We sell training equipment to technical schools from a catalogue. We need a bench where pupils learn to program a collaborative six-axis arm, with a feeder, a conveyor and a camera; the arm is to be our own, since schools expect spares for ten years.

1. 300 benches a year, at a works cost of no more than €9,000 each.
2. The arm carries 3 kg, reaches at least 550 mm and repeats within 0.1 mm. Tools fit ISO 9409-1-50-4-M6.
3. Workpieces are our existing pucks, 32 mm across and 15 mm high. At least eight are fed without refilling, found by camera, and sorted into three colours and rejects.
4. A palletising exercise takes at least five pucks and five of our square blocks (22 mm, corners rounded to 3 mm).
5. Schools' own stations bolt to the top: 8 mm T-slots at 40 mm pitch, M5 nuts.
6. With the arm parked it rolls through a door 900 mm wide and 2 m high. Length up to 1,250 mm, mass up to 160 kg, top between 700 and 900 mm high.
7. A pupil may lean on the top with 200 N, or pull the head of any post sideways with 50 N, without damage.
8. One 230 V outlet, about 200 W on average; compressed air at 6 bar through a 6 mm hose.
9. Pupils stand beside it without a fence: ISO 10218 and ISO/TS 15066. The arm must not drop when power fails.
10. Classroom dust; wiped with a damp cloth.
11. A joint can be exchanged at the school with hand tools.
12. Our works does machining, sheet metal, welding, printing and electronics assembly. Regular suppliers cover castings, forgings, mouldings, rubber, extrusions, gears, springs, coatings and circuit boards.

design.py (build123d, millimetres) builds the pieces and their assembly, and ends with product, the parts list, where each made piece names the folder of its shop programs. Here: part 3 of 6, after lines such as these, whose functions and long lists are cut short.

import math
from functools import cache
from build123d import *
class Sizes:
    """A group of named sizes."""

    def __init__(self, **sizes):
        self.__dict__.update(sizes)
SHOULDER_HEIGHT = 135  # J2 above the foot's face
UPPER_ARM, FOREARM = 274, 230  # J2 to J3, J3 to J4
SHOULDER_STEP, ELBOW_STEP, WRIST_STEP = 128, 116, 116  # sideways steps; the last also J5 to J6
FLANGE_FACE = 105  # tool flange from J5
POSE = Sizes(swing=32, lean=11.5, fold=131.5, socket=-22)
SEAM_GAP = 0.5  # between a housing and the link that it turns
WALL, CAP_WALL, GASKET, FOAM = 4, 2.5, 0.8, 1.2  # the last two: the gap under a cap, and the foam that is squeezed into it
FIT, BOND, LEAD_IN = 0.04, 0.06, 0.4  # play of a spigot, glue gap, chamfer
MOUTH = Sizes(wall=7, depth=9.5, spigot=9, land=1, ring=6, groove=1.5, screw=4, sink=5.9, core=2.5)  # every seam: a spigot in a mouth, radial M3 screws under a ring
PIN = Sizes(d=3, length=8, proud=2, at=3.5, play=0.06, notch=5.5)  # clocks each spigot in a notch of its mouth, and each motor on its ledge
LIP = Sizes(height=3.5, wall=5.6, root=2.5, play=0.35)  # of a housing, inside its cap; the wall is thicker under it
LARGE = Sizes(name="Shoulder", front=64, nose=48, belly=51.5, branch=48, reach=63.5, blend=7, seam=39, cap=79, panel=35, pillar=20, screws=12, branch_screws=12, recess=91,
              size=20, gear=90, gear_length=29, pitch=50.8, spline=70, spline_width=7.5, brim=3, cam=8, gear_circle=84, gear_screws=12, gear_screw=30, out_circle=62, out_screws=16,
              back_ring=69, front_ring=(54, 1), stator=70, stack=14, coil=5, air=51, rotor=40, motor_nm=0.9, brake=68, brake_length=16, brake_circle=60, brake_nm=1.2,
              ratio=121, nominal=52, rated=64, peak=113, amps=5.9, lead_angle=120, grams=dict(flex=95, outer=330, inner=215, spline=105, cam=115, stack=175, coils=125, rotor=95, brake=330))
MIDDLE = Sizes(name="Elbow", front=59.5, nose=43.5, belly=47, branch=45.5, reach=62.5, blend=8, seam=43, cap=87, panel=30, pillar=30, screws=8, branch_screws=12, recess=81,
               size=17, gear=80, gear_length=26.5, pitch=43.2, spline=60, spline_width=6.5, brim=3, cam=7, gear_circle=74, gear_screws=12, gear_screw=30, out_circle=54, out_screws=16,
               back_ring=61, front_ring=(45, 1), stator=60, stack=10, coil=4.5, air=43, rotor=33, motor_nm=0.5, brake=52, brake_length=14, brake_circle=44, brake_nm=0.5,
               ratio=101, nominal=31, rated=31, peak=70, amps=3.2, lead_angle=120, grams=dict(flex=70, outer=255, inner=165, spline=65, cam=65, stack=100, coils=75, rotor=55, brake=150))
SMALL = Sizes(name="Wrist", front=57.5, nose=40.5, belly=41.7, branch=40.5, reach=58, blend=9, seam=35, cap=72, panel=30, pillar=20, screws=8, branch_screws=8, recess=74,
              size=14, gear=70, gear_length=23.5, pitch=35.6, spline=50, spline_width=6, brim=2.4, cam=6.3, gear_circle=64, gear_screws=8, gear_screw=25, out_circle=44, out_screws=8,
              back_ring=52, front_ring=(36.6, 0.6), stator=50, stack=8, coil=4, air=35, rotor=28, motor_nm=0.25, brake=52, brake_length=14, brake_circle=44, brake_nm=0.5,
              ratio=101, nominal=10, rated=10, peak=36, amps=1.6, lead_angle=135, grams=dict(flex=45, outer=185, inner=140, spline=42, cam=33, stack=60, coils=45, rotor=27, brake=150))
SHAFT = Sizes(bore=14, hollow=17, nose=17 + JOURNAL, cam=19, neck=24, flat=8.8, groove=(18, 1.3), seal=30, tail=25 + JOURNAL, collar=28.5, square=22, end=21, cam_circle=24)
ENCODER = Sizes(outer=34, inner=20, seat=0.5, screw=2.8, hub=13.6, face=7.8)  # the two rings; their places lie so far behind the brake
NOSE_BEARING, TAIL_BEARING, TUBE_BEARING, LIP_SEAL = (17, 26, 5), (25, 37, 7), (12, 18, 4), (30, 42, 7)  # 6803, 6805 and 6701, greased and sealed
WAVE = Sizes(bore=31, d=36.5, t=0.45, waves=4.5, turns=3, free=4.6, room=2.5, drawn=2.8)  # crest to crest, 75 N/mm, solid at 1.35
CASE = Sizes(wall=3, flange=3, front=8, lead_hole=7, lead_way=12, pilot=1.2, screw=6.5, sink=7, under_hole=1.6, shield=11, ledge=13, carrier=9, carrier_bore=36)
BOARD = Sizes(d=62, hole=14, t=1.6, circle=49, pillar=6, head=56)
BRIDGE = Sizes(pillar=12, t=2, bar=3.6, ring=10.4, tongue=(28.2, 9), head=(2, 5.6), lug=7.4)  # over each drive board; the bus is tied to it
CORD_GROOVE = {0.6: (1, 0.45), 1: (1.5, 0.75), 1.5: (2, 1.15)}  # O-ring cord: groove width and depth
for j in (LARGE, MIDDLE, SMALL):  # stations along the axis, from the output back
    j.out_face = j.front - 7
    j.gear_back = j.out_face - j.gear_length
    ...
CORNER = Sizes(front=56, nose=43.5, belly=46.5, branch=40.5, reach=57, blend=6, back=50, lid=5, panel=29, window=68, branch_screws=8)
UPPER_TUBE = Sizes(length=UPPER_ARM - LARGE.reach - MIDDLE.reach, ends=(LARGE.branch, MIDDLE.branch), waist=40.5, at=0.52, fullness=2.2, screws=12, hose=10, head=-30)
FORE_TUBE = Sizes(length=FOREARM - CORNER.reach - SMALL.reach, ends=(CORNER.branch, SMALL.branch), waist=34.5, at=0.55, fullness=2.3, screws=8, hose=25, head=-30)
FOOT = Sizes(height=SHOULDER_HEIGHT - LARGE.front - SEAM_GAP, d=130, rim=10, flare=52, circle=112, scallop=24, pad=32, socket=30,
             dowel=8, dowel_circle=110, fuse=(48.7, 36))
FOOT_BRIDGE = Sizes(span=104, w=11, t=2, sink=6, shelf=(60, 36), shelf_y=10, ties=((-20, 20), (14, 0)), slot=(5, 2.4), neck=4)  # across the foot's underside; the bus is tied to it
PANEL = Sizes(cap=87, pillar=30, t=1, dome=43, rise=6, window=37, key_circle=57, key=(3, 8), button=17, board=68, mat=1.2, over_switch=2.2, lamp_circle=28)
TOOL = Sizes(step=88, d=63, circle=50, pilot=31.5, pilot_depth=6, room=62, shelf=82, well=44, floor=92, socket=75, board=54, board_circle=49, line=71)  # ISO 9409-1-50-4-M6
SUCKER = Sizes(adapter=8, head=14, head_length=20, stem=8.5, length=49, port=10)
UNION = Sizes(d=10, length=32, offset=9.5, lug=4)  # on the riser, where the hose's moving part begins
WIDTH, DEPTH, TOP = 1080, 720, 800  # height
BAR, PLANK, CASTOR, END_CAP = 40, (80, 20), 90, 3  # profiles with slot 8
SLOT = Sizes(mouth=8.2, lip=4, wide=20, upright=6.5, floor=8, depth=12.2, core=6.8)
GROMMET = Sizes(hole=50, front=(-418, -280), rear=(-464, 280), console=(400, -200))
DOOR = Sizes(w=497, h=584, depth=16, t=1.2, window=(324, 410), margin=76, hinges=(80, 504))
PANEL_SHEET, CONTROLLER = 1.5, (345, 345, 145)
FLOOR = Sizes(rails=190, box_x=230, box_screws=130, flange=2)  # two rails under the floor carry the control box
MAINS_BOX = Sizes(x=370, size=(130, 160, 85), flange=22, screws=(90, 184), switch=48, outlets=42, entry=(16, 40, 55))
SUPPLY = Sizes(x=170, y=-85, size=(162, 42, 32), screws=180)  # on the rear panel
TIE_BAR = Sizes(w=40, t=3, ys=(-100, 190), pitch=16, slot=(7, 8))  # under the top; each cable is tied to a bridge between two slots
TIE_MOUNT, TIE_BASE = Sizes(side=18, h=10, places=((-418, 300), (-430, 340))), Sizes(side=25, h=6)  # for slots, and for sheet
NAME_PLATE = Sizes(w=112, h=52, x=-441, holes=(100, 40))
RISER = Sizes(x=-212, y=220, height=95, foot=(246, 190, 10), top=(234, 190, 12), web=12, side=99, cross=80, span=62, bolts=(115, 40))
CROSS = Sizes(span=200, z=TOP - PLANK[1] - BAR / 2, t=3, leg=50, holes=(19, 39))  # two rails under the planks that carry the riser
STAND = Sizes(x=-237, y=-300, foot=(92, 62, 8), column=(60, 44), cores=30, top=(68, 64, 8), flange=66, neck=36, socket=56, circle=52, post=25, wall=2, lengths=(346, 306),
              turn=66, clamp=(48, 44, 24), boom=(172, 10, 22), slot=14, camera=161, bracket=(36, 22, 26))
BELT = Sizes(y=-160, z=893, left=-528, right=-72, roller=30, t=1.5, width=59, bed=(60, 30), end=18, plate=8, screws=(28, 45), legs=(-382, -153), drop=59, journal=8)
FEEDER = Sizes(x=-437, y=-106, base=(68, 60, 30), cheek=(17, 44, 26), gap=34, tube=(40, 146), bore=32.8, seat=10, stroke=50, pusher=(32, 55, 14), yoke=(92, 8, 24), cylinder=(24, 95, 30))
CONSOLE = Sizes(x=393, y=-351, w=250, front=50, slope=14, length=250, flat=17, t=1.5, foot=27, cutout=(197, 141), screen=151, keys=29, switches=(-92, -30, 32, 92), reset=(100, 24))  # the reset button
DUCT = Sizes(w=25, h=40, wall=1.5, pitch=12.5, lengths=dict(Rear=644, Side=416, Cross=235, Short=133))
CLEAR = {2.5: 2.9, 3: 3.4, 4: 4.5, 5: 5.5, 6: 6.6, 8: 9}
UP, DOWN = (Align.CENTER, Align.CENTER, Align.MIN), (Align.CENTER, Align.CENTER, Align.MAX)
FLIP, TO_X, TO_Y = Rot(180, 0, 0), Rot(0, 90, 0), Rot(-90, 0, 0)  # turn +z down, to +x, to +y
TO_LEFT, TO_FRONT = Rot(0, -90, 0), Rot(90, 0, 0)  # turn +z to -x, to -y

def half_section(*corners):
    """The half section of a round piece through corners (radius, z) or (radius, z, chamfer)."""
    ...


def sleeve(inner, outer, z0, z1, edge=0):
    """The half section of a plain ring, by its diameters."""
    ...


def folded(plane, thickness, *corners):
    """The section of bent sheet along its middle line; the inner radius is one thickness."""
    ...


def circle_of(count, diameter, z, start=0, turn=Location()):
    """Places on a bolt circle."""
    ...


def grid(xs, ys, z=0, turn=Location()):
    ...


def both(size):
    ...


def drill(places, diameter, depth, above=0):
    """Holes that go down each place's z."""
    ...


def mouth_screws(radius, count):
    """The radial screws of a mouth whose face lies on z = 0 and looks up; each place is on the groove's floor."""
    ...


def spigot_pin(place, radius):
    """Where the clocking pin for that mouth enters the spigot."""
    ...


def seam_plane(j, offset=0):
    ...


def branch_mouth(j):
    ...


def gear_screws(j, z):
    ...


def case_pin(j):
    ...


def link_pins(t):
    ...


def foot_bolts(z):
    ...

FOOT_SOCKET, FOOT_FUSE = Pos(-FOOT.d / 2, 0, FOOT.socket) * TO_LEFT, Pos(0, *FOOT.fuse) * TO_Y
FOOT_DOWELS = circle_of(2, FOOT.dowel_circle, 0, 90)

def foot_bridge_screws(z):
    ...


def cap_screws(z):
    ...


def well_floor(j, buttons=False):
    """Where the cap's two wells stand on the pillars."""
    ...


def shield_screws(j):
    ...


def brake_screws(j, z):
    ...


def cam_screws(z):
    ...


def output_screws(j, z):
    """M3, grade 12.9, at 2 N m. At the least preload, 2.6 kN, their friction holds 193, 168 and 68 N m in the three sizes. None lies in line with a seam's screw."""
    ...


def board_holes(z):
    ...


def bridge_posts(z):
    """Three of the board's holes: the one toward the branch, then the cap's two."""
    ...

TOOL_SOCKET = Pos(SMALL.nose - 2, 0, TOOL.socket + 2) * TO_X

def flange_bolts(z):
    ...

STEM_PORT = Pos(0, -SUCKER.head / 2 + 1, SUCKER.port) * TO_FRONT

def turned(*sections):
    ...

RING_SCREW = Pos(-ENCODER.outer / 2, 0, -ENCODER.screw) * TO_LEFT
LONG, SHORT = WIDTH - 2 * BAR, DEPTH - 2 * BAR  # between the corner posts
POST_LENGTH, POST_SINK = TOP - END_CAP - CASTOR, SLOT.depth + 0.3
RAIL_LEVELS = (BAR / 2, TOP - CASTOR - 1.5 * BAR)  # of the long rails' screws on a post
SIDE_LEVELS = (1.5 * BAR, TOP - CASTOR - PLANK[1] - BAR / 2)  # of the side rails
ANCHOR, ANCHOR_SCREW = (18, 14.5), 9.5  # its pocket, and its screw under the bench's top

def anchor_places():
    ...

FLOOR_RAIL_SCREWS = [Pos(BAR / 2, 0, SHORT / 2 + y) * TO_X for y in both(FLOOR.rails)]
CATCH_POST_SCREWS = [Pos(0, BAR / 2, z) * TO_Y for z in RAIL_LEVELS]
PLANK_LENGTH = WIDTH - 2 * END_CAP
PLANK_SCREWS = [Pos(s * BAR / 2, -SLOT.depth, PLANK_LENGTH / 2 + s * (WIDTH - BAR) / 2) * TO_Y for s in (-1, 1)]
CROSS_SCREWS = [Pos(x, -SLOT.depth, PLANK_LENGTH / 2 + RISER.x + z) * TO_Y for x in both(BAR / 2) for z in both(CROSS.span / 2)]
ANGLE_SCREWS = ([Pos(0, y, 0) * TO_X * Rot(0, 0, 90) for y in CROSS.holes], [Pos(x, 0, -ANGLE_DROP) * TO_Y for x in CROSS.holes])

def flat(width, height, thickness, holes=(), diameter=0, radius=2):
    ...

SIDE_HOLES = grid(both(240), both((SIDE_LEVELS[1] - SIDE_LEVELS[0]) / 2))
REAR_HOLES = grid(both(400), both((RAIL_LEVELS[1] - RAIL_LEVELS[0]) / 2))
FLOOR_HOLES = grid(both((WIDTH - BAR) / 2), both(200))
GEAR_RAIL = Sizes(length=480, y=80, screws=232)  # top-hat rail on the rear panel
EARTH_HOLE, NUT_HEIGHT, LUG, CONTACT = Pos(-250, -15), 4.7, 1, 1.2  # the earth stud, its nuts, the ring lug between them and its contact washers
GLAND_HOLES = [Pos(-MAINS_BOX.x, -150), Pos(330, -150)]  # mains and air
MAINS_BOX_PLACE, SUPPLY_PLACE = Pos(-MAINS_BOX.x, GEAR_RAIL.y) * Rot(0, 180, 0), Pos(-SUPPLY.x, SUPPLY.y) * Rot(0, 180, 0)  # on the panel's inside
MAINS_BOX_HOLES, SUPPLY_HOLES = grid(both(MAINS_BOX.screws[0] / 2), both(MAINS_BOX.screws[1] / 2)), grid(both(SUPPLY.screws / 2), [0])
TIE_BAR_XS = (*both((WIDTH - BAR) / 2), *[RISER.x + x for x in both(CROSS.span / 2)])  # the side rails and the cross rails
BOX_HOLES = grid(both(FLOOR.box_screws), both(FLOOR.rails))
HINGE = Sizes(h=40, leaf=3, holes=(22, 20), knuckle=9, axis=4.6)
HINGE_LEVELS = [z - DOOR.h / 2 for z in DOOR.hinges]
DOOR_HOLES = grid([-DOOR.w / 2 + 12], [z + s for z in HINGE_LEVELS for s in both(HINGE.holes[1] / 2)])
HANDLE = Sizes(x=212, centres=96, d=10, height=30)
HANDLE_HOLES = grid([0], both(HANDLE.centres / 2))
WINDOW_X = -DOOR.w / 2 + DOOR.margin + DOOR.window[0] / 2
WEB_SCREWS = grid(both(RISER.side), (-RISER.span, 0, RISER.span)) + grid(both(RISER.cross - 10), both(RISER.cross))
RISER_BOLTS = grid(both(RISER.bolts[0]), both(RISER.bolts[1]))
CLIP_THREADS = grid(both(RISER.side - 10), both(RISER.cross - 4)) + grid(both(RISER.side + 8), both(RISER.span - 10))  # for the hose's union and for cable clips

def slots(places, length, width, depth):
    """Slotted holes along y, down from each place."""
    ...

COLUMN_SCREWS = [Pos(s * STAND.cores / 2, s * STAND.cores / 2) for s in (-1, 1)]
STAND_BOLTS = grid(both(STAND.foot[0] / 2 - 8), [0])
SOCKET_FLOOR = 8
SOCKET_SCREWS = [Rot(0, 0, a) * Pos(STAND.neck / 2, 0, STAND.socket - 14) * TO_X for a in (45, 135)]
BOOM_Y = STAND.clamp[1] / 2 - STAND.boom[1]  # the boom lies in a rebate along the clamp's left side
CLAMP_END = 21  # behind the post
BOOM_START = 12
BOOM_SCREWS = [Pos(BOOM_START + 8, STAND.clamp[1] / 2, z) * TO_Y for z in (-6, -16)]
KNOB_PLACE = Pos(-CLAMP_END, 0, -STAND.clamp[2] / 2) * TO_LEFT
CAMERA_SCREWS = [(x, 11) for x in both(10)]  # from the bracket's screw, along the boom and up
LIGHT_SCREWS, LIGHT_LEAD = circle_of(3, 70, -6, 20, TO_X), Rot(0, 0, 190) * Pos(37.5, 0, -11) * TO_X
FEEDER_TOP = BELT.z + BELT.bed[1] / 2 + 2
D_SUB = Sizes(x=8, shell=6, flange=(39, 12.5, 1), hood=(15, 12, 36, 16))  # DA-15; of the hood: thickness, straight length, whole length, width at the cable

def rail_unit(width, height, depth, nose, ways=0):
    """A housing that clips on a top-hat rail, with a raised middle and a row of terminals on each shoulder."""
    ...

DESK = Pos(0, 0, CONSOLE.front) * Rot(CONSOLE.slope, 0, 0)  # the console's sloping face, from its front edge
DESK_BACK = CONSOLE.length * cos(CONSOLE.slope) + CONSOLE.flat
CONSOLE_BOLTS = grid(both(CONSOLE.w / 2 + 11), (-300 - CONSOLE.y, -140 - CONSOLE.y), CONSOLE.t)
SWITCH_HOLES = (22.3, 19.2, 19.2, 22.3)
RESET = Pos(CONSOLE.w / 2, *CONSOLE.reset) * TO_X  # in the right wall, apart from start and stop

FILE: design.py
def make_console():
    c, t = CONSOLE, CONSOLE.t
    half, crest = (c.w - t) / 2, (DESK * Pos(0, c.length, -t / 2)).position
    start = (DESK * Pos(0, c.length - 20, -t / 2)).position
    with BuildPart() as part:
        extrude(folded(Plane(DESK * Location(Plane.XZ)), t, (-half, -140), (-half, -t / 2), (half, -t / 2), (half, -140)), -(c.length - 3))
        with Locations((0, 0, 2 * t)):
            Box(2 * c.w, 4 * c.length, 200, align=DOWN, mode=Mode.SUBTRACT)
        with Locations((0, DESK_BACK - 3 * t, 0)):
            Box(2 * c.w, 100, 200, align=(Align.CENTER, Align.MIN, Align.MIN), mode=Mode.SUBTRACT)
        for s in (-1, 1):
            extrude(folded(Plane.XZ.offset(-14), t, (s * half, 8), (s * half, t / 2), (s * (half + c.foot), t / 2)), 14 + 3 * t - DESK_BACK)
        extrude(folded(Plane.YZ, t, (start.Y, start.Z), (crest.Y, crest.Z), (DESK_BACK, crest.Z), (DESK_BACK, 14)), half - 2.5 * t, both=True)
        with BuildSketch(Plane(DESK)):
            with Locations((0, c.screen)):
                Rectangle(*c.cutout)
            for x, d in zip(c.switches, SWITCH_HOLES):
                with Locations((x, c.keys)):
                    Circle(d / 2)
        extrude(amount=-t, mode=Mode.SUBTRACT)
        drill([RESET], SWITCH_HOLES[1], t)
        slots(CONSOLE_BOLTS, 16, 6, t)
    return part.part


def make_touch_panel():
    with BuildPart() as part:
        add(flat(214, 158, 6, radius=3))
        chamfer(part.edges().group_by(Axis.Z)[-1], 1.5)
        with BuildSketch(Plane.XY.offset(6)):  # seam between the rim and the front foil
            RectangleRounded(207, 151, 1.5)
            RectangleRounded(205.4, 149.4, 0.8, mode=Mode.SUBTRACT)
        extrude(amount=-0.6, mode=Mode.SUBTRACT)
        Box(196, 140, 33, align=DOWN)
        with Locations((0, 8, 6)):
            Box(154, 86, 1, align=DOWN, mode=Mode.SUBTRACT)
        with Locations(*grid([18.5 * (k - 3.5) for k in range(8)], [-58], 6)):
            Box(15, 13, 0.6, align=UP)
        with Locations(*grid(both(98), [0], -8)):  # notches for the clips
            Box(6, 12, 4, align=DOWN, mode=Mode.SUBTRACT)
    return part.part


def make_touch_glass():
    with BuildPart() as part:
        with Locations((0, 8, 5)):
            Box(154, 86, 0.8, align=UP)
    return part.part


def make_panel_clip():
    """Hooks into the panel's side; z = 0 is the console's face."""
    with BuildPart() as part:
        with Locations((0, 0, -5)):
            Box(10, 24, 10, align=(Align.MIN, Align.CENTER, Align.MAX))
        with Locations((0, 0, -8)):
            Box(3, 12, 4, align=(Align.MAX, Align.CENTER, Align.MAX))
        drill([Pos(5, 0, -5)], 4, 10)
    return part.part


def switch_body(thread, bezel, length):
    return half_section((0, -length), (thread / 2 - 1.5, -length), (thread / 2 - 1.5, -12), (thread / 2, -12), (thread / 2, 0), (bezel / 2, 0), (bezel / 2, 2.5, 1), (0, 2.5))


def make_push_button():
    with BuildPart() as part:
        revolve(switch_body(19, 24, 26))
        revolve(sleeve(13, 15.5, 2, 2.5), mode=Mode.SUBTRACT)
    return part.part


def make_selector_knob():
    with BuildPart() as part:
        revolve(sleeve(0, 24, 2.5, 9, 1))
        with Locations(Pos(0, 0, 9) * Rot(0, 0, 35)):
            Box(6, 23, 11, align=UP)
    return part.part


def make_stop_mushroom():
    return turned(half_section((0, 2.5), (12, 2.5), (12, 18), (20, 20), (20, 28, 2), (0, 30)))

def duct_screws(name):
    return {"Rear": (-230, 0, 230), "Side": (-98, 142), "Cross": (-80, 80), "Short": (0,)}[name]


def make_duct(name):
    length, count = DUCT.lengths[name], int(DUCT.lengths[name] / DUCT.pitch) - 1
    with BuildPart() as part:
        Box(length, DUCT.w, DUCT.h - DUCT.wall, align=UP)
        with Locations((0, 0, DUCT.wall)):
            Box(length, DUCT.w - 2 * DUCT.wall, DUCT.h, align=UP, mode=Mode.SUBTRACT)
        with Locations(*grid([DUCT.pitch * (k - (count - 1) / 2) for k in range(count)], [0], 9)):
            Box(6, DUCT.w, 23, align=UP, mode=Mode.SUBTRACT)
        with Locations(*grid([0], both(DUCT.w / 2), DUCT.h - DUCT.wall - 3)):  # the cover's barbs catch here
            Box(length, 1, 2.5, align=DOWN, mode=Mode.SUBTRACT)
        drill(grid(duct_screws(name), [0], DUCT.wall), CLEAR[5], DUCT.wall)
    return part.part


def make_duct_cover(name):
    inner, top = DUCT.w / 2, DUCT.h - DUCT.wall
    side = [(inner + 1, DUCT.h), (inner + 1, top - 5), (inner + 0.2, top - 5), (inner - 0.45, top - 3.05), (inner, top - 3.05), (inner, top)]
    with BuildPart() as part:
        with BuildSketch(Plane.YZ):
            Polygon(*side, *[(-y, z) for y, z in side[::-1]], align=None)
        extrude(amount=DUCT.lengths[name] / 2, both=True)
    return part.part


def make_control_box():
    with BuildPart() as part:
        add(flat(*CONTROLLER, radius=8))
        with Locations(*grid([12 * k for k in range(-10, 0)], [-CONTROLLER[1] / 2], 35)):
            Box(5, 4, 80, align=UP, mode=Mode.SUBTRACT)
        add(flat(2 * FLOOR.box_screws + 30, 2 * FLOOR.rails + 24, FLOOR.flange, BOX_HOLES, CLEAR[5], 6))
    return part.part


def make_mains_box():
    """Closed; the breaker's toggle lies under a flap."""
    w, h, depth = MAINS_BOX.size
    with BuildPart() as part:
        add(flat(w, h, depth, radius=6))
        add(flat(w - 16, h + 2 * MAINS_BOX.flange, 3, MAINS_BOX_HOLES, CLEAR[5], 5))
        with Locations((0, 20, depth)):
            Box(60, 50, 8, align=UP)
        drill([Pos(0, -h / 2, MAINS_BOX.entry[2]) * TO_FRONT], *MAINS_BOX.entry[:2])
    return part.part


def make_main_switch():
    """Stands out through the rear panel; the hole in its grip takes a padlock."""
    with BuildPart() as part:
        with BuildSketch():
            RectangleRounded(MAINS_BOX.switch, MAINS_BOX.switch, 3)
        extrude(amount=-8)
        Cylinder(21, 16, align=DOWN)
        Box(10, 42, 32, align=DOWN)
        drill([Pos(5, 12, -24) * TO_X], 7, 10)
    return part.part


def make_power_supply():
    length, width, height = SUPPLY.size
    with BuildPart() as part:
        add(flat(length, width, height))
        add(flat(SUPPLY.screws + 14, width - 12, 3, SUPPLY_HOLES, CLEAR[5], 4))
    return part.part


def make_contact_washer():
    return turned(sleeve(5.3, 16, 0, CONTACT))


def make_gland(grip):
    return turned(half_section((grip / 2, -8), (8, -8), (8, 0), (10.5, 0), (10.5, 5), (9.5, 5), (9.5, 20, 3), (grip / 2, 20)))


# ---------------------------------------------------------------- Where everything stands, on which body, and in which order it goes in
PLACES, BODIES, JOINS, ORDER = {}, {"frame": []}, [], []


def put(name, places, body="frame"):
    """Sets copies of a piece, and gives their names."""
    names = []
    for place in places if isinstance(places, list) else [places]:
        PLACES.setdefault(name, []).append(place)
        names.append(f"{name}-{len(PLACES[name])}")
    BODIES.setdefault(body, []).extend(names)
    return names


def place_of(copy):
    name, _, number = copy.rpartition("-")
    return PLACES[name][int(number) - 1]


def point(place, x=0, y=0, z=0):
    return [round(v, 3) for v in (place * Pos(x, y, z)).position]


def way(place, x=0, y=0, z=1):
    return [round(v, 6) for v in (place * Pos(x, y, z)).position - place.position]


def fit(steps, copies, direction=None, travel=30, **words):
    """One step of the order."""
    steps.append({"put": copies, **({"from": list(direction), "travel": travel} if direction else {}), **words})
    return copies


def screw_in(steps, name, places, body="frame", extra=2, then=None):
    """Screws that come in along their own axes; those that lie parallel go in one step. then: the move that brings them to that axis."""
    copies, lots, travel = put(name, places, body), {}, int(name.rpartition("x")[2]) + extra
    for copy in copies:
        lots.setdefault(tuple(round(v, 4) + 0.0 for v in way(place_of(copy))), []).append(copy)
    for lot in lots.values():
        if then:
            fit(steps, lot, path=[way(place_of(lot[0]), z=travel), then])
        else:
            fit(steps, lot, way(place_of(lot[0])), travel)
    return copies


def group(steps, name, inner, direction, travel):
    steps.append({"group": name, "steps": inner})
    fit(steps, ["@" + name], direction, travel)


def join(first, second, how):
    JOINS.extend([a, b, how] for a in first for b in second)


def on(frame, places):
    return [frame * place for place in places]


def copies(name, piece):
    return [place * piece for place in PLACES[name]]


# The arm's chain. Each housing's frame has z along its axis, toward its output
ARM_BASE = Pos(RISER.x, RISER.y, TOP + RISER.height)
J1 = ARM_BASE * Pos(0, 0, SHOULDER_HEIGHT) * Rot(0, 0, 180 + POSE.swing) * FLIP
J2 = J1 * Pos(SHOULDER_STEP, 0, 0) * TO_LEFT * Rot(0, 0, 180 + POSE.lean)
J3 = J2 * Pos(UPPER_ARM, 0, 0) * Rot(0, 0, 180)
ELBOW = J3 * Pos(0, 0, ELBOW_STEP) * Rot(0, 0, 180 + POSE.fold) * FLIP
J4 = ELBOW * Pos(FOREARM, 0, 0) * Rot(0, 0, 180)
WRIST_TILT = POSE.lean + POSE.fold - 90
J5 = J4 * Pos(0, 0, WRIST_STEP) * Rot(0, 0, 180 + WRIST_TILT) * TO_X
J6 = J5 * Pos(0, 0, WRIST_STEP) * Rot(0, 0, -90) * TO_X
FLANGE = J6 * Rot(0, 0, 180 - POSE.socket)
AXES = [  # name, size, housing's frame, the mouth that takes its output, housing's body, output's body
    ("J1", LARGE, J1, ARM_BASE * Pos(0, 0, FOOT.height), "shoulder", "frame"),
    ("J2", LARGE, J2, J1 * branch_mouth(LARGE), "upper arm", "shoulder"),
    ("J3", MIDDLE, J3, ELBOW * Pos(0, 0, CORNER.front), "upper arm", "forearm"),
    ("J4", SMALL, J4, J5 * branch_mouth(SMALL), "forearm", "wrist 1"),
    ("J5", SMALL, J5, J6 * branch_mouth(SMALL), "wrist 1", "wrist 2"),
    ("J6", SMALL, J6, FLANGE * Pos(0, 0, SMALL.front + SEAM_GAP) * FLIP, "wrist 2", "tool"),
]
PARTS = {}  # for each axis, the copies that drives, couples and harnesses name


def press_pin(steps, place, body, into, proud=PIN.proud):
    """A clocking pin in the hole at that place."""
    join(fit(steps, put("Clocking pin", place * Pos(0, 0, proud - PIN.length), body), way(place), PIN.length + 2), into, "press")


def bearing(name, place, inner_body, outer_body):
    return put(f"{name} inner ring", place, inner_body) + put(f"{name} outer ring", place, outer_body)


def build_joint(axis, j, frame, mouth, fixed, output):
    """One joint module without its cap; gives its steps."""
    out, rotor, n = mouth * FLIP * Pos(0, 0, -j.front - SEAM_GAP), f"{axis} rotor", j.name
    ahead, behind, large = way(frame), way(frame, z=-1), "Large " if j is LARGE else ""
    at = lambda z, base=frame: base * Pos(0, 0, z)
    sized = lambda name: (large + name).capitalize()

    motor = []
    case = fit(motor, put(f"{n} motor case", frame, fixed))
    join(fit(motor, put("Shaft seal", at(j.gear_back - LIP_SEAL[2]), fixed), ahead, 10), case, "press")
    stator = fit(motor, put(f"{n} stator", frame, fixed) + put(f"{n} stator windings", frame, fixed), behind, 45)
    join(stator[:1], case, "glue")
    spindle = []
    shaft = fit(spindle, put(f"{n} motor shaft", frame, rotor))
    magnets = fit(spindle, put(f"{n} rotor", frame, rotor), behind, 60)
    join(magnets, shaft, "glue")
    tail = fit(spindle, bearing("Tail bearing", at(j.tail_bearing), rotor, fixed), behind, 35)
    join(tail[:1], shaft, "press")
    group(motor, f"{axis} spindle", spindle, behind, 90)
    fit(motor, put("Wave washer", at(j.tail_bearing - WAVE.room), fixed), behind, 30)
    fit(motor, put(f"{n} end shield", frame, fixed), behind, 35)
    screw_in(motor, "Thread-locked countersunk screw M3x6", on(frame, [p * Pos(0, 0, -0.14) for p in shield_screws(j)]), fixed)

    steps = []
    housing_copy = fit(steps, put(f"{n} housing", frame, fixed))
    press_pin(steps, frame * case_pin(j), fixed, housing_copy, CASE.flange - 0.5)
    group(steps, f"{axis} motor", motor, ahead, 110)
    fit(steps, put(f"{n} flexspline O-ring", at(j.gear_back - CORD_GROOVE[1.5][1] + 0.75), fixed), ahead, 45)
    gear = fit(steps, put(f"{n} flexspline", frame, fixed) + put(f"{n} crossed roller bearing outer ring", frame, fixed)
               + put(f"{n} crossed roller bearing inner ring", out, output) + put(f"{n} circular spline", out, output), ahead, 45)
    screw_in(steps, f"Thread-locked screw M3x{j.gear_screw}", on(frame, gear_screws(j, j.ring_face)), fixed)
    cam = fit(steps, put(f"{n} wave generator", frame, rotor), ahead, 25)
    if j is SMALL:
        fit(steps, put("Circlip", at(j.cam_back + j.cam + 0.05), rotor), in_place="opened")
    else:
        screw_in(steps, "Thread-locked screw M2.5x12", on(frame, cam_screws(j.cam_back + j.cam)), rotor)
    nose = fit(steps, bearing("Nose bearing", at(j.out_face + 2.5), rotor, output), ahead, 15)
    join(nose[:1], shaft, "press")
    drive_end = []
    flange = fit(drive_end, put(f"{n} output flange", out, output))
    press_pin(drive_end, spigot_pin(mouth, j.nose), output, flange)
    cord = j.front_ring[1]
    fit(drive_end, put(f"{n} output O-ring", at(j.out_face + CORD_GROOVE[cord][1] - cord / 2, out), output), behind, 10)
    group(steps, f"{axis} output", drive_end, ahead, 30)
    screw_in(steps, "Thread-locked screw M3x20", on(out, output_screws(j, j.front + SEAM_GAP)), output)

    inner = []  # tube, bearing and output ring go in and come out as one
    tube = fit(inner, put(f"{n} cable tube", out, output))
    join(fit(inner, bearing("Tube bearing", at(j.tube_bearing), output, rotor), behind, 15)[:1], tube, "press")
    join(fit(inner, put("Output encoder ring", at(j.brake_back, out), output), behind, 15), tube, "glue")
    guard = fit(inner, put("Cable guard", at(j.tube_back, out) * FLIP, output), behind, 10)
    join(guard, tube, "press")
    group(steps, f"{axis} tube", inner, behind, 150)
    fit(steps, put("Thread-locked tube nut", at(j.tube_nut, out), output), ahead, 10)
    if axis != "J6":
        join(fit(steps, put("Cable guard", at(j.tube_front, out), output), ahead, 10), tube, "press")
    brake = fit(steps, put(sized("brake"), at(j.shield_back), fixed) + put(sized("brake disc"), at(j.shield_back), rotor), behind, 70)
    fit(steps, put("Motor encoder ring", at(j.brake_back), rotor), behind, 50)
    screw_in(steps, "Thread-locked set screw M3x4", [at(j.brake_back) * RING_SCREW * Pos(0, 0, 4 - (ENCODER.outer - SHAFT.end + FIT) / 2)], rotor, extra=4)
    fit(steps, put(sized("encoder carrier"), at(j.brake_back), fixed), behind, 55)
    screw_in(steps, "Thread-locked screw M3x25", on(frame, brake_screws(j, j.head + 4.5)), fixed)
    head = fit(steps, put("Encoder read head", at(j.head) * FLIP, fixed), behind, 45)
    screw_in(steps, "Pillar M3x6", on(frame, board_holes(j.head - BOARD.t)), fixed)
    board = fit(steps, put("Drive board", at(j.board) * FLIP, fixed), behind, 40)
    screw_in(steps, "Screw M3x5", on(frame, board_holes(j.board - BOARD.t)[2:3]), fixed)
    screw_in(steps, f"Pillar M3x{BRIDGE.pillar}", on(frame, bridge_posts(j.board - BOARD.t)), fixed)
    PARTS[axis] = Sizes(j=j, frame=frame, out=out, housing=housing_copy[0], case=case[0], stator=stator[0], windings=stator[1], magnets=magnets[0], flexspline=gear[0], spline=gear[3], cam=cam[0],
                        flange=flange[0], brake=brake[0], head=head[0], board=board[0], tube=tube[0])
    return steps


def close_seam(steps, mouth, radius, count, ring, body):
    screw_in(steps, "Seam screw M3x12", [mouth * p * Pos(0, 0, -0.2) for p in mouth_screws(radius, count)], body)
    return fit(steps, put(ring, mouth * Pos(0, 0, -MOUTH.land - MOUTH.ring), body), in_place="opened")[0]


def close_cap(steps, axis):
    label, j, frame, _, body, _ = axis
    buttons, behind = label == "J6", way(frame, z=-1)
    end, floor = frame * Pos(0, 0, PANEL.t - (PANEL.cap if buttons else j.cap)) * FLIP, well_floor(j, buttons)
    deck = j.board - BOARD.t - BRIDGE.pillar
    PARTS[label].bridge = fit(steps, put("Cable bridge", frame * Pos(0, 0, deck) * FLIP, body), behind, 20)[0]
    screw_in(steps, "Screw M3x6", on(frame, bridge_posts(deck - BRIDGE.t)[:1]), body)
    screw_in(steps, f"Pillar M3x{(PANEL.pillar if buttons else j.pillar) - BRIDGE.pillar - BRIDGE.t}", on(frame, cap_screws(deck - BRIDGE.t)), body)
    if buttons:
        fit(steps, put("Button board", frame * Pos(0, 0, floor + BOARD.t) * FLIP, body), behind, 20)
        fit(steps, put("Keypad", frame * Pos(0, 0, floor) * FLIP, body), behind, 20)
    seam = frame * Location(seam_plane(j, -FOAM))
    fit(steps, put(f"{j.name} gasket", seam, body), path=[way(seam, z=-LIP.height - 0.5), way(frame, z=-75)])
    cover = fit(steps, put("Button cap" if buttons else f"{j.name} cap", frame, body), behind, 75)
    screw_in(steps, "Screw M3x6", on(frame, cap_screws(floor - 2)), body, extra=20)
    for name in ["Button plate", "Light dome"] if buttons else [{LARGE: "Large cap plate", MIDDLE: "White cap plate", SMALL: "Cap plate"}[j]]:
        join(fit(steps, put(name, end, body), behind, 12), cover, "glue")  # adhesive film, peeled off to reach the cap's screws


UPPER_ROOT, FORE_ROOT = J2 * branch_mouth(LARGE), ELBOW * branch_mouth(CORNER)
STEM = FLANGE * Pos(0, 0, FLANGE_FACE + SUCKER.adapter)
SEAMS = {}  # for each seam its ring, the last thing that goes on there


def build_wrist(modules, mouths):
    """J4 to J6 with the tool, put together on the bench and closed but for J4's cap."""
    steps, tool, down, face, tip = modules["J4"], [], way(FLANGE), FLANGE * Pos(0, 0, FLANGE_FACE), STEM * Pos(0, 0, SUCKER.length)
    for axis, last, ring, body in (("J5", "J4", "Wrist ring", "wrist 1"), ("J6", "J5", "Grey wrist ring", "wrist 2")):
        group(steps, f"{axis} joint", modules[axis], way(mouths[last], z=-1), 25)
        SEAMS[last] = close_seam(steps, mouths[last], SMALL.nose, SMALL.screws, ring, body)
    grip = fit(steps, put("Cable grip", FLANGE * Pos(0, 0, SMALL.tube_front), "tool"), down, 10)  # it is laid round the bus and pressed in while the output is open
    join(grip, [PARTS["J6"].tube], "press")
    fit(tool, put("Tool flange", FLANGE, "tool"))
    fit(tool, put("Tool socket", FLANGE * TOOL_SOCKET, "tool"), way(FLANGE * TOOL_SOCKET), 12)
    fit(tool, put("Tool board", FLANGE * Pos(0, 0, TOOL.shelf) * FLIP, "tool"), way(FLANGE, z=-1), 30)
    screw_in(tool, "Screw M3x8", on(FLANGE, circle_of(2, TOOL.board_circle, TOOL.shelf - BOARD.t, 90, FLIP)), "tool")
    group(steps, "tool flange", tool, down, 20)
    SEAMS["J6"] = close_seam(steps, mouths["J6"], SMALL.nose, SMALL.screws, "Wrist ring", "tool")
    for axis in AXES[4:]:
        close_cap(steps, axis)
    fit(steps, put("Tool adapter", face, "tool"), down, 10)
    screw_in(steps, "Screw M6x16", on(face, flange_bolts(SUCKER.adapter)), "tool")
    fit(steps, put("Suction stem", STEM, "tool"), down, 14)
    fit(steps, put("Suction cup fitting", tip, "tool") + put("Suction cup", tip, "tool"), down, 8)
    fit(steps, put("Air fitting", STEM * STEM_PORT, "tool"), way(STEM * STEM_PORT), 8)
    return steps


def pinned_link(name, t, root, body):
    steps = []
    link = fit(steps, put(name, root, body))
    for place in on(root, link_pins(t)):
        press_pin(steps, place, body, link)
    group(ORDER, f"{body} tube", steps, way(root), 25)
    return link


def build_arm():
    modules = {axis[0]: build_joint(*axis) for axis in AXES}
    mouths = {axis[0]: axis[3] for axis in AXES}
    join(fit(ORDER, put("Foot dowel", on(ARM_BASE, [p * Pos(0, 0, -FOOT.dowel) for p in FOOT_DOWELS])), (0, 0, 1), 12), ["Riser top-1"], "press")
    foot, underside = [], FOOT_BRIDGE.sink - FOOT_BRIDGE.t  # the foot is wired on the bench, while it is open at both ends
    fit(foot, put("Foot", ARM_BASE))
    fit(foot, put("Arm socket", ARM_BASE * FOOT_SOCKET), way(ARM_BASE * FOOT_SOCKET), 15)
    fit(foot, put("Fuse holder", ARM_BASE * FOOT_FUSE), way(ARM_BASE * FOOT_FUSE), 30)
    fit(foot, put("Foot bridge", ARM_BASE * Pos(0, 0, underside)), (0, 0, -1), 15)
    screw_in(foot, "Thread-locked screw M3x8", on(ARM_BASE, foot_bridge_screws(underside)))
    group(ORDER, "foot", foot, (0, 0, 1), 30)
    screw_in(ORDER, "Screw M6x20", on(ARM_BASE, foot_bolts(FOOT.rim - 1)))
    shoulder = modules["J1"]
    group(shoulder, "J2 joint", modules["J2"], way(mouths["J2"]), 25)
    SEAMS["J2"] = close_seam(shoulder, mouths["J2"], LARGE.nose, LARGE.screws, "Shoulder ring", "shoulder")
    group(ORDER, "shoulder", shoulder, way(mouths["J1"]), 25)
    SEAMS["J1"] = close_seam(ORDER, mouths["J1"], LARGE.nose, LARGE.screws, "Shoulder ring", "frame")

    upper = pinned_link("Upper arm", UPPER_TUBE, UPPER_ROOT, "upper arm")
    close_seam(ORDER, UPPER_ROOT, LARGE.branch, UPPER_TUBE.screws, "Shoulder ring", "upper arm")
    elbow = modules["J3"]
    corner = fit(elbow, put("Elbow corner", ELBOW, "forearm"), way(J3), 25)
    close_seam(elbow, mouths["J3"], CORNER.nose, MIDDLE.screws, "Elbow ring", "forearm")
    group(ORDER, "elbow", elbow, way(UPPER_ROOT), 25)
    SEAMS["upper arm"] = close_seam(ORDER, J3 * branch_mouth(MIDDLE), MIDDLE.branch, UPPER_TUBE.screws, "Upper arm ring", "upper arm")
    fore = pinned_link("Forearm", FORE_TUBE, FORE_ROOT, "forearm")
    close_seam(ORDER, FORE_ROOT, CORNER.branch, FORE_TUBE.screws, "Wrist ring", "forearm")
    group(ORDER, "wrist", build_wrist(modules, mouths), way(FORE_ROOT), 25)
    SEAMS["forearm"] = close_seam(ORDER, J4 * branch_mouth(SMALL), SMALL.branch, FORE_TUBE.screws, "Wrist ring", "forearm")

    for axis in AXES[:4]:
        close_cap(ORDER, axis)
    join(fit(ORDER, put("Elbow lid", ELBOW * Pos(0, 0, CORNER.lid - CORNER.back) * FLIP, "forearm"), way(ELBOW, z=-1), 12), corner, "glue")  # bedded in sealant that lets go under a blade
    for name, t, base, link, body, head in (("Upper arm tie", UPPER_TUBE, UPPER_ROOT, upper, "upper arm", -90), ("Forearm tie", FORE_TUBE, FORE_ROOT, fore, "forearm", 90)):
        join(fit(ORDER, put(name, base * Pos(0, 0, t.at * t.length) * Rot(0, 0, head), body), in_place="tied"), link, "tie")


# ---------------------------------------------------------------- The bench, set out and put together
NUTS = {}  # for each profile, the slot nuts that slide in before its ends are closed


def slot_nuts(profile, places, size=5):
    """Each place lies on the profile's face, with x along the slot."""
    NUTS.setdefault(profile, []).extend(put(f"Slot nut M{size}", [place * Pos(0, 0, -SLOT.lip) for place in places]))


def bolt_on(profile, places, thickness, steps=ORDER, sunk=False, **words):
    """M5 screws through a piece of that thickness into slot nuts; the places lie on the profile's face."""
    slot_nuts(profile, places)
    length = 12 if thickness < 4 else 20
    return screw_in(steps, f"Screw M5x{length}" if sunk else f"Washer screw M5x{length}", [place * Pos(0, 0, thickness) for place in places], **words)


def bolt_down(frame, places, thickness):
    """To the bench's top, whose slots run along x."""
    spots = [(frame * place).position for place in places]
    return bolt_on("top", [Pos(p.X, p.Y, TOP) for p in spots], thickness)


ABOVE, BELOW, RIGHTWARD, LEFTWARD, BACKWARD, FORWARD = (0, 0, 1), (0, 0, -1), (1, 0, 0), (-1, 0, 0), (0, 1, 0), (0, -1, 0)
ALONG_X, ALONG_Y = Location(Plane.YZ), Location(Plane(origin=(0, 0, 0), x_dir=(-1, 0, 0), z_dir=(0, 1, 0)))  # for profiles: z along them, y up
POST_X, POST_Y = (WIDTH - BAR) / 2, (DEPTH - BAR) / 2
FRONT_FACE, REAR_FACE = Pos(0, -DEPTH / 2, 0) * TO_FRONT, Pos(0, DEPTH / 2, 0) * Rot(0, 0, 180) * TO_FRONT  # x along the rails, y up
REAR_PANEL = REAR_FACE * Pos(0, CASTOR + sum(RAIL_LEVELS) / 2, 0)
CABINET_RAIL = REAR_PANEL * Pos(0, GEAR_RAIL.y, 0) * Rot(0, 180, 0)
PANEL_EARTH, FRAME_EARTH = REAR_PANEL * EARTH_HOLE * Rot(0, 180, 0), Pos(200, POST_Y, TOP - 2 * BAR) * FLIP
DOOR_MIDDLE = CASTOR + BAR + 3 + DOOR.h / 2
DOOR_PINS = [FRONT_FACE * Pos(0, DOOR_MIDDLE, 0) * Rot(0, 0, a) * Pos(-LONG / 2 + 1, 0, HINGE.axis) for a in (0, 180)]
CABINET_FLOOR = CASTOR + SIDE_LEVELS[0] + BAR / 2
CONTROL_BOX = Pos(FLOOR.box_x, 0, CABINET_FLOOR + PANEL_SHEET)
MAINS_UNIT, SUPPLY_UNIT = REAR_PANEL * MAINS_BOX_PLACE, REAR_PANEL * SUPPLY_PLACE
CATCH_POST = Pos(0, BAR - POST_Y, CASTOR)
TIE_BARS = grid([0], TIE_BAR.ys, CROSS.z - BAR / 2 - TIE_BAR.t)
CABINET_UNITS = {"Earth terminal": (215, (12, 82, 70, 45, 2)), "PLC": (145, (110, 100, 75, 60, 20)), "Supply terminals": (20, (125, 76, 50, 24, 24)), "Safety relay": (-72, (45, 99, 110, 60, 9)),
                 "Network switch": (-122, (45, 100, 80, 70, 2)), "Air unit": (-168, (36, 100, 60, 70, 0)), "Dump valve": (-210, (30, 100, 60, 70, 0))}  # place on the rail, sizes
CONVEYOR_TERMINALS, STATION_TERMINALS, RELAY_SOCKET = (78, 45, 40, 18, 15), (26, 45, 40, 18, 5), (22, 66, 24, 30, 4)
ON_FLOOR, ON_REAR_PANEL = Pos(0, 0, CABINET_FLOOR + PANEL_SHEET), CABINET_RAIL
TIE_MOUNTS = {"hose": Pos(*TIE_MOUNT.places[0], TOP), "top": Pos(*TIE_MOUNT.places[1], TOP) * Rot(0, 0, 180),
              "rail left": Pos(-330, POST_Y, TOP - 2 * BAR) * FLIP, "rail right": Pos(30, POST_Y, TOP - 2 * BAR) * FLIP,
              "post high": Pos(-LONG / 2, POST_Y, 560) * TO_X, "post low": Pos(-LONG / 2, POST_Y, 340) * TO_X}
TIE_BASES = {"stop": ON_FLOOR * Pos(-110, 170) * Rot(0, 0, -45), "network": ON_FLOOR * Pos(-130, 110) * Rot(0, 0, -30), "camera base": ON_FLOOR * Pos(-170, 60) * Rot(0, 0, -30),
             "arm": ON_FLOOR * Pos(-190, -20), "cord": ON_FLOOR * Pos(490, 190) * Rot(0, 0, -90), "ejector": ON_REAR_PANEL * Pos(-45, -110),
             "panel high": ON_REAR_PANEL * Pos(-290, 60) * Rot(0, 0, -90), "panel low": ON_REAR_PANEL * Pos(-290, -210) * Rot(0, 0, -90)}


def cabinet_unit(name):
    return rail_unit(*CABINET_UNITS[name][1])

def build_cabinet():
    """The frame's steps come first in the order; the slot nuts are added to them when all are known."""
    corners = [("Corner post", -1, -1, 0), ("Corner post", 1, 1, 180), ("Mirrored corner post", 1, -1, 0), ("Mirrored corner post", -1, 1, 180)]
    posts = [(put(name, Pos(sx * POST_X, sy * POST_Y, CASTOR) * Rot(0, 0, a))[0], sx, sy) for name, sx, sy, a in corners]
    top_rails = put("Top rail", [Pos(-LONG / 2, s * POST_Y, TOP - BAR) * ALONG_X for s in (-1, 1)])
    long_rails = put("Long rail", [Pos(-LONG / 2, s * POST_Y, CASTOR + RAIL_LEVELS[0]) * ALONG_X for s in (-1, 1)])
    long_rails += put("Long rail", [Pos(-LONG / 2, y, CASTOR + SIDE_LEVELS[0]) * ALONG_X for y in both(FLOOR.rails)])
    plank_places = [Pos(-PLANK_LENGTH / 2, PLANK[0] * (k - 3.5), TOP) * ALONG_X for k in range(8)]
    on_cross_rails = [place * p for place in plank_places[6:] for p in CROSS_SCREWS]

    bases = put("Tie base", list(TIE_BASES.values()))  # self-adhesive
    on_floor = [base for base in bases if way(place_of(base))[2]]

    for sx in (-1, 1):
        panel = Pos(sx * WIDTH / 2, 0, CASTOR + sum(SIDE_LEVELS) / 2) * Rot(0, 0, 90 * sx) * TO_FRONT
        fit(ORDER, put("Side panel", panel), (sx, 0, 0))
        bolt_on("sides", on(panel, SIDE_HOLES), PANEL_SHEET)
    gear = []  # the rear panel gets its units on the bench
    rear = fit(gear, put("Rear panel", REAR_PANEL))
    hat = fit(gear, put("Cabinet rail", CABINET_RAIL), FORWARD)
    rail_screws = grid(both(GEAR_RAIL.screws), [0])
    screw_in(gear, "Screw M5x8", on(CABINET_RAIL, [p * Pos(0, 0, -PANEL_SHEET) * FLIP for p in rail_screws]))
    fit(gear, put("Nut M5", on(CABINET_RAIL, [p * Pos(0, 0, 1) for p in rail_screws])), FORWARD, 15)
    fit(gear, put("Mains box", MAINS_UNIT) + put("Main switch", MAINS_UNIT), FORWARD, 40)
    fit(gear, put("Power supply", SUPPLY_UNIT), FORWARD)
    unit_screws = on(MAINS_UNIT, MAINS_BOX_HOLES) + on(SUPPLY_UNIT, SUPPLY_HOLES)
    screw_in(gear, "Screw M5x12", [p * Pos(0, 0, -PANEL_SHEET) * FLIP for p in unit_screws])
    fit(gear, put("Nut M5", [p * Pos(0, 0, 3) for p in unit_screws]), FORWARD, 15)
    outside = PANEL_EARTH * Pos(0, 0, -PANEL_SHEET) * FLIP
    for place in (outside, PANEL_EARTH):
        fit(gear, put("Contact washer", place), way(place), 10)
    screw_in(gear, "Earth stud M5x16", [outside * Pos(0, 0, CONTACT)])
    for z in (0, NUT_HEIGHT + LUG):
        fit(gear, put("Earth nut M5", PANEL_EARTH * Pos(0, 0, CONTACT + z)), FORWARD, 15)
    for name, (x, _) in CABINET_UNITS.items():
        join(fit(gear, put(name, CABINET_RAIL * Pos(x, 0, 0)), FORWARD, 15), hat, "snap")
    fit(gear, [put(name, REAR_PANEL * p * Pos(0, 0, PANEL_SHEET))[0] for name, p in zip(("Cable gland", "Hose gland"), GLAND_HOLES)], BACKWARD, 12)
    fit(gear, put("Gland nut", on(REAR_PANEL, [p * FLIP for p in GLAND_HOLES])), FORWARD, 12)
    join(fit(gear, [base for base in bases if base not in on_floor], FORWARD, 10), rear, "glue")
    fit(ORDER, put("Contact washer", FRAME_EARTH), BELOW, 10)
    slot_nuts("long", [FRAME_EARTH])
    screw_in(ORDER, "Earth screw M5x12", [FRAME_EARTH * Pos(0, 0, CONTACT + LUG)])
    for place, profile in zip(TIE_MOUNTS.values(), ["Rear plank-1"] + top_rails[1:] * 3 + [posts[3][0]] * 2):
        join(fit(ORDER, put("Tie mount", place), way(place), 10), [profile], "snap")
    fit(ORDER, put("Control box", CONTROL_BOX), FORWARD, 650)
    bolt_on("long", on(CONTROL_BOX * Pos(0, 0, -PANEL_SHEET), BOX_HOLES), PANEL_SHEET + FLOOR.flange, extra=CONTROLLER[2], then=[0, -DEPTH, 0])
    group(ORDER, "rear panel", gear, BACKWARD, 130)
    bolt_on("long", on(REAR_PANEL, REAR_HOLES), PANEL_SHEET)

    plate = FRONT_FACE * Pos(NAME_PLATE.x, TOP - BAR, 0)
    fit(ORDER, put("Name plate", plate), FORWARD)
    holes = on(plate, grid(both(NAME_PLATE.holes[0] / 2), both(NAME_PLATE.holes[1] / 2)))
    slot_nuts("long", holes, 4)
    screw_in(ORDER, "Screw M4x12", [p * Pos(0, 0, 2) for p in holes])
    catches = [FRONT_FACE * Pos(0, DOOR_MIDDLE, -BAR) * Rot(0, 0, a) * Pos(0, 11, 0) for a in (180, 0)]
    fit(ORDER, put("Door catch", catches), FORWARD)
    bolt_on("catch", [p * Rot(0, 0, 90) for p in catches], 10, sunk=True)
    for side, pin in zip(("left", "right"), DOOR_PINS):
        body, steps = f"{side} door", []
        door = pin * Pos(DOOR.w / 2 + 1, 0, -HINGE.axis)
        sheet = fit(steps, put("Door", door, body))
        join(fit(steps, put("Door pane", door * Pos(WINDOW_X, 0, -DOOR.t - 3), body), BACKWARD), sheet, "glue")  # double-sided foam tape
        handle = door * Pos(HANDLE.x, 0, 0)
        fit(steps, put("Door handle", handle, body), FORWARD)
        screw_in(steps, "Screw M4x8", on(handle, [p * Pos(0, 0, -DOOR.t) * FLIP for p in HANDLE_HOLES]), body)
        for level in HINGE_LEVELS:
            fit(steps, put("Hinge door leaf", pin * Pos(0, level, 0), body) + put("Hinge post leaf", pin * Pos(0, level, 0)), FORWARD)
        screw_in(steps, "Screw M5x10", on(door, [p * Pos(0, 0, HINGE.leaf) for p in DOOR_HOLES]), body)
        fit(steps, put("Nut M5", on(door, [p * Pos(0, 0, -DOOR.t) * FLIP for p in DOOR_HOLES]), body), BACKWARD, 15)
        group(ORDER, body, steps, FORWARD, 40)
        bolt_on("posts", [pin * Pos(-1 - BAR / 2, level + s, -HINGE.axis) * Rot(0, 0, 90) for level in HINGE_LEVELS for s in both(HINGE.holes[1] / 2)], HINGE.leaf, sunk=True)

    def frame_steps():
        steps, anchors = [], [place_of(r) * p * Rot(0, 0, a) for r in top_rails for p, a in zip(anchor_places(), (-90, 90))]
        floor = Pos(0, 0, CABINET_FLOOR)
        slot_nuts("sides", [place * p * Pos(0, 0, SLOT.depth - PLANK[1]) for place in plank_places for p in PLANK_SCREWS], 4)
        after_rails, sheet, upright = [], [], []
        for k, x in enumerate(both(CROSS.span / 2), 1):
            cross, middle = [], Pos(RISER.x + x, 0, CROSS.z)
            angles, nuts = [middle * Rot(0, 0, a) * Pos(BAR / 2, -SHORT / 2, 0) for a in (0, 180)], NUTS.setdefault(f"cross {k}", [])
            fit(cross, put("Side rail", middle * Pos(0, -SHORT / 2, 0) * ALONG_Y))
            fit(cross, nuts, FORWARD, SHORT)
            slot_nuts(f"cross {k}", [Pos(p.position.X, p.position.Y, TOP - PLANK[1]) * Rot(0, 0, 90) for p in on_cross_rails[k - 1::2]], 4)
            for angle in angles:
                fit(cross, put("Rail angle", angle), way(angle, 1, 0, 0))
                bolt_on(f"cross {k}", on(angle, ANGLE_SCREWS[0]), CROSS.t, cross)
            group(after_rails, f"cross rail {k}", cross, ABOVE, 80)
            bolt_on("long", [angle * p for angle in angles for p in ANGLE_SCREWS[1]], CROSS.t, after_rails)
        fit(after_rails, put("Tie bar", TIE_BARS), path=[[0, 0, -30], [WIDTH, 0, 0]])
        for profile, x in zip(("sides", "sides", "cross 1", "cross 2"), TIE_BAR_XS):
            bolt_on(profile, [bar * Pos(x, 0, TIE_BAR.t) * Rot(0, 0, 90) * FLIP for bar in TIE_BARS], TIE_BAR.t, after_rails, extra=10, then=[-WIDTH, 0, 0])
        bottom = fit(sheet, put("Floor panel", floor))
        join(fit(sheet, on_floor, ABOVE, 10), bottom, "glue")
        after_rails.append({"group": "floor", "steps": sheet})
        fit(after_rails, ["@floor"], path=[[0, 0, 5], [WIDTH, 0, 0]])
        bolt_on("sides", on(floor, [p * Rot(0, 0, 90) for p in FLOOR_HOLES]), PANEL_SHEET, after_rails)
        fit(upright, put("Catch post", CATCH_POST))
        fit(upright, NUTS["catch"], ABOVE, POST_LENGTH / 2)
        group(after_rails, "catch post", upright, ABOVE, POST_LENGTH + BAR)
        slot_nuts("long", [CATCH_POST * p * Pos(0, 0, -BAR) for p in CATCH_POST_SCREWS])
        for place, outward in zip(CATCH_POST_SCREWS, (-CASTOR, 2 * BAR)):
            screw_in(after_rails, "Screw M5x35", [CATCH_POST * place * Pos(0, 0, -POST_SINK)], extra=12, then=[0, 0, outward])
        for sx in (-1, 1):
            side, nuts = [], [n for n in NUTS["sides"] if place_of(n).position.X * sx > 0]
            lower, upper = (Pos(sx * POST_X, -SHORT / 2, CASTOR + z) * ALONG_Y * Rot(0, 0, 90 + 90 * sx) for z in SIDE_LEVELS)
            fit(side, put("Lower side rail", lower) + put("Side rail", upper))
            fit(side, nuts, FORWARD, SHORT)
            for post, _, sy in [p for p in posts if p[1] == sx]:
                fit(side, [post], (0, sy, 0))
            fit(side, [n for n in NUTS["posts"] if place_of(n).position.X * sx > 0], ABOVE, TOP)
            screw_in(side, "Screw M8x45", [Pos(sx * POST_X, sy * (DEPTH / 2 - POST_SINK), CASTOR + z) * (TO_Y if sy > 0 else TO_FRONT) for sy in (-1, 1) for z in SIDE_LEVELS])
            fit(side, put("Castor", [Pos(sx * POST_X, sy * POST_Y, CASTOR) * Rot(0, 0, 90 + 90 * sx) for sy in (-1, 1)]), BELOW, 20)
            if sx < 0:
                steps += side
                fit(steps, top_rails + long_rails, RIGHTWARD)
                fit(steps, NUTS["long"] + [n for n in NUTS["top"] if abs(place_of(n).position.Y) > SHORT / 2], RIGHTWARD, LONG)
            else:
                group(steps, "right side", side, RIGHTWARD, 30)
            screw_in(steps, "Screw M8x45", [Pos(sx * (WIDTH / 2 - POST_SINK), sy * POST_Y, CASTOR + z) * (TO_X if sx > 0 else TO_LEFT) for sy in (-1, 1) for z in RAIL_LEVELS])
            screw_in(steps, "Screw M8x45", [lower * p * Pos(0, 0, -POST_SINK) for p in FLOOR_RAIL_SCREWS])
        for k, anchor in enumerate(anchors):
            connector, screw = [], anchor * Pos(0, 0, -ANCHOR_SCREW) * TO_X
            fit(connector, put("Anchor", anchor))
            screw_in(connector, "Screw M4x25", [screw * Pos(0, 0, -3)])
            fit(connector, put("Slot nut M4", screw * Pos(0, 0, -19 - SLOT.lip)), way(screw, z=-1), 10)
            group(steps, f"anchor {k + 1}", connector, ABOVE, 25)
        steps += after_rails
        planks = [fit(steps, put({0: "Front plank", 1: "Console plank", 6: "Riser plank", 7: "Rear plank"}.get(k, "Plank"), place), ABOVE)[0] for k, place in enumerate(plank_places)]
        fit(steps, [n for n in NUTS["top"] if abs(place_of(n).position.Y) < SHORT / 2], RIGHTWARD, WIDTH)
        screw_in(steps, "Screw M4x16", [place * p for place in plank_places for p in PLANK_SCREWS] + on_cross_rails)
        for sx in (-1, 1):
            join(fit(steps, put("Edge strip", Pos(sx * PLANK_LENGTH / 2, 0, TOP - PLANK[1] / 2) * Rot(0, 0, 90 * sx) * TO_FRONT), (sx, 0, 0)), planks[::7], "glue")
        for post, sx, sy in posts:
            join(fit(steps, put("Post cap", Pos(sx * POST_X, sy * POST_Y, TOP - END_CAP)), ABOVE), [post], "press")
        for spot, k in ((GROMMET.front, 0), (GROMMET.rear, 7), (GROMMET.console, 1)):
            join(fit(steps, put("Grommet", Pos(*spot, TOP)), ABOVE), [planks[k]], "press")
        return steps

    return frame_steps


def build_riser():
    foot, steps = Pos(RISER.x, RISER.y, TOP), []
    webs, top = foot * Pos(0, 0, RISER.foot[2]), foot * Pos(0, 0, RISER.height - RISER.top[2])
    fit(steps, put("Riser foot", foot))
    fit(steps, put("Riser side web", on(webs, grid(both(RISER.side), [0], 0, Rot(0, 0, 90)))), ABOVE)
    fit(steps, put("Riser cross web", on(webs, grid([0], both(RISER.cross)))), ABOVE, 90)
    screw_in(steps, "Screw M5x16", on(foot, [p * Pos(0, 0, 5.5) * FLIP for p in WEB_SCREWS]))
    group(ORDER, "riser", steps, ABOVE, 30)
    bolt_down(foot, RISER_BOLTS, RISER.foot[2])
    fit(ORDER, put("Riser top", top), ABOVE)
    screw_in(ORDER, "Screw M5x16", on(top, [p * Pos(0, 0, RISER.top[2] - 7.5) for p in WEB_SCREWS]))
    fit(ORDER, put("Hose union", ARM_BASE * CLIP_THREADS[1]), ABOVE, 10)
    screw_in(ORDER, "Screw M4x12", [ARM_BASE * CLIP_THREADS[1] * Pos(0, 0, UNION.lug)])


POST_FOOT = Pos(STAND.x, STAND.y, TOP + STAND.foot[2] + STAND.column[1] + STAND.top[2])
POST_TOP = POST_FOOT * Pos(0, 0, SOCKET_FLOOR + sum(STAND.lengths))
BOOM = POST_TOP * Rot(0, 0, STAND.turn)
CAMERA = BOOM * Pos(STAND.camera, BOOM_Y - STAND.bracket[1], -STAND.slot)
LENS = CAMERA * Pos(0, -14.5, -14)
LIGHT = LENS * Pos(0, 0, -29) * Rot(0, 0, -25)
POST_TIES = [Pos(STAND.x, STAND.y, z) * Rot(0, 0, 185) for z in (1475, 1369, 1262, 1129, 996)]


def build_camera_stand():
    foot, steps = Pos(STAND.x, STAND.y, TOP), []
    column = foot * Pos(0, 0, STAND.foot[2])
    top = column * Pos(0, 0, STAND.column[1])
    fit(steps, put("Pedestal foot", foot))
    fit(steps, put("Pedestal column", column), ABOVE)
    screw_in(steps, "Screw M5x16", on(foot, [p * Pos(0, 0, 5.5) * FLIP for p in COLUMN_SCREWS]))
    group(ORDER, "pedestal", steps, ABOVE, 30)
    bolt_down(foot, STAND_BOLTS, STAND.foot[2])
    fit(ORDER, put("Pedestal top", top), ABOVE)
    screw_in(ORDER, "Screw M5x16", on(top, [p * Pos(0, 0, STAND.top[2] - 5.5) for p in COLUMN_SCREWS]))
    fit(ORDER, put("Post socket", POST_FOOT), ABOVE)
    screw_in(ORDER, "Screw M4x10", on(POST_FOOT, circle_of(4, STAND.circle, 4)))
    lower = fit(ORDER, put("Lower post", POST_FOOT * Pos(0, 0, SOCKET_FLOOR)), ABOVE, 60)
    screw_in(ORDER, "Set screw M6x6", on(POST_FOOT, [p * Pos(0, 0, (STAND.post - STAND.neck) / 2 + 6) for p in SOCKET_SCREWS]))
    seam = POST_FOOT * Pos(0, 0, SOCKET_FLOOR + STAND.lengths[0])
    coupler = fit(ORDER, put("Post coupler", seam), ABOVE, 40)
    upper = fit(ORDER, put("Upper post", seam), ABOVE, 40)
    join(lower + upper, coupler, "glue")

    head = []
    fit(head, put("Boom clamp", BOOM))
    fit(head, put("Boom", BOOM * Pos(BOOM_START, BOOM_Y + STAND.boom[1], 0) * TO_FRONT), way(BOOM, 0, 1, 0))
    screw_in(head, "Screw M4x16", on(BOOM, BOOM_SCREWS))
    optics, bracket = [], CAMERA * Pos(0, STAND.bracket[1], 0) * TO_FRONT
    fit(optics, put("Camera", CAMERA))
    fit(optics, put("Camera bracket", bracket), way(CAMERA, 0, 1, 0))
    screw_in(optics, "Screw M3x10", on(bracket, [Pos(x, y, STAND.bracket[1] - 6.5) * FLIP for x, y in CAMERA_SCREWS]), extra=20)
    fit(optics, put("Lens", LENS), BELOW, 10)
    fit(optics, put("Ring light", LIGHT), BELOW, 25)
    for p in LIGHT_SCREWS:
        fit(optics, put("Thumb screw", LIGHT * p * Pos(0, 0, -21.5)), way(LIGHT * p), 25)
    group(head, "camera", optics, way(CAMERA, 0, -1, 0), 20)
    screw_in(head, "Washer screw M5x20", [bracket * Pos(0, 0, -STAND.boom[1]) * FLIP])
    group(ORDER, "boom", head, ABOVE, 40)
    fit(ORDER, put("Hand knob", BOOM * KNOB_PLACE * Pos(0, 0, STAND.post / 2 - CLAMP_END)), way(BOOM * KNOB_PLACE), 15)
    join(fit(ORDER, put("Post plug", POST_TOP), ABOVE, 15), upper, "press")
    for place in POST_TIES:
        join(fit(ORDER, put("Post tie", place), in_place="tied"), upper if place.position.Z > seam.position.Z else lower, "tie")


BED_FRONT, BED_REAR = Pos(0, BELT.y - BELT.bed[0] / 2, BELT.z) * TO_FRONT, Pos(0, BELT.y + BELT.bed[0] / 2, BELT.z) * Rot(0, 0, 180) * TO_FRONT
DRIVE_PLATE = BED_FRONT * Pos(BELT.right, 0, 0)
VALVE_PLATE = BED_FRONT * Pos(BELT.left, 0, 0) * Rot(0, 0, 180)
VALVE = BED_FRONT * Pos(BELT.left + 17, 0, BELT.plate)
BELT_MOTOR = DRIVE_PLATE * Pos(0, -BELT.drop, 0)
MAGAZINE = Pos(FEEDER.x, FEEDER.y, FEEDER_TOP)
BELT_RAIL = BED_FRONT * Pos(-279, 0, 0)
BELT_TERMINALS, RELAYS = BELT_RAIL * Pos(-33, 0, 0), [BELT_RAIL * Pos(x, 0, 0) for x in (35, 58)]
BELT_PLUG = BELT_TERMINALS * Pos(D_SUB.x, 0, CONVEYOR_TERMINALS[2] + D_SUB.flange[2])
BELT_SENSOR = BED_REAR * Pos(195, 0, 0)
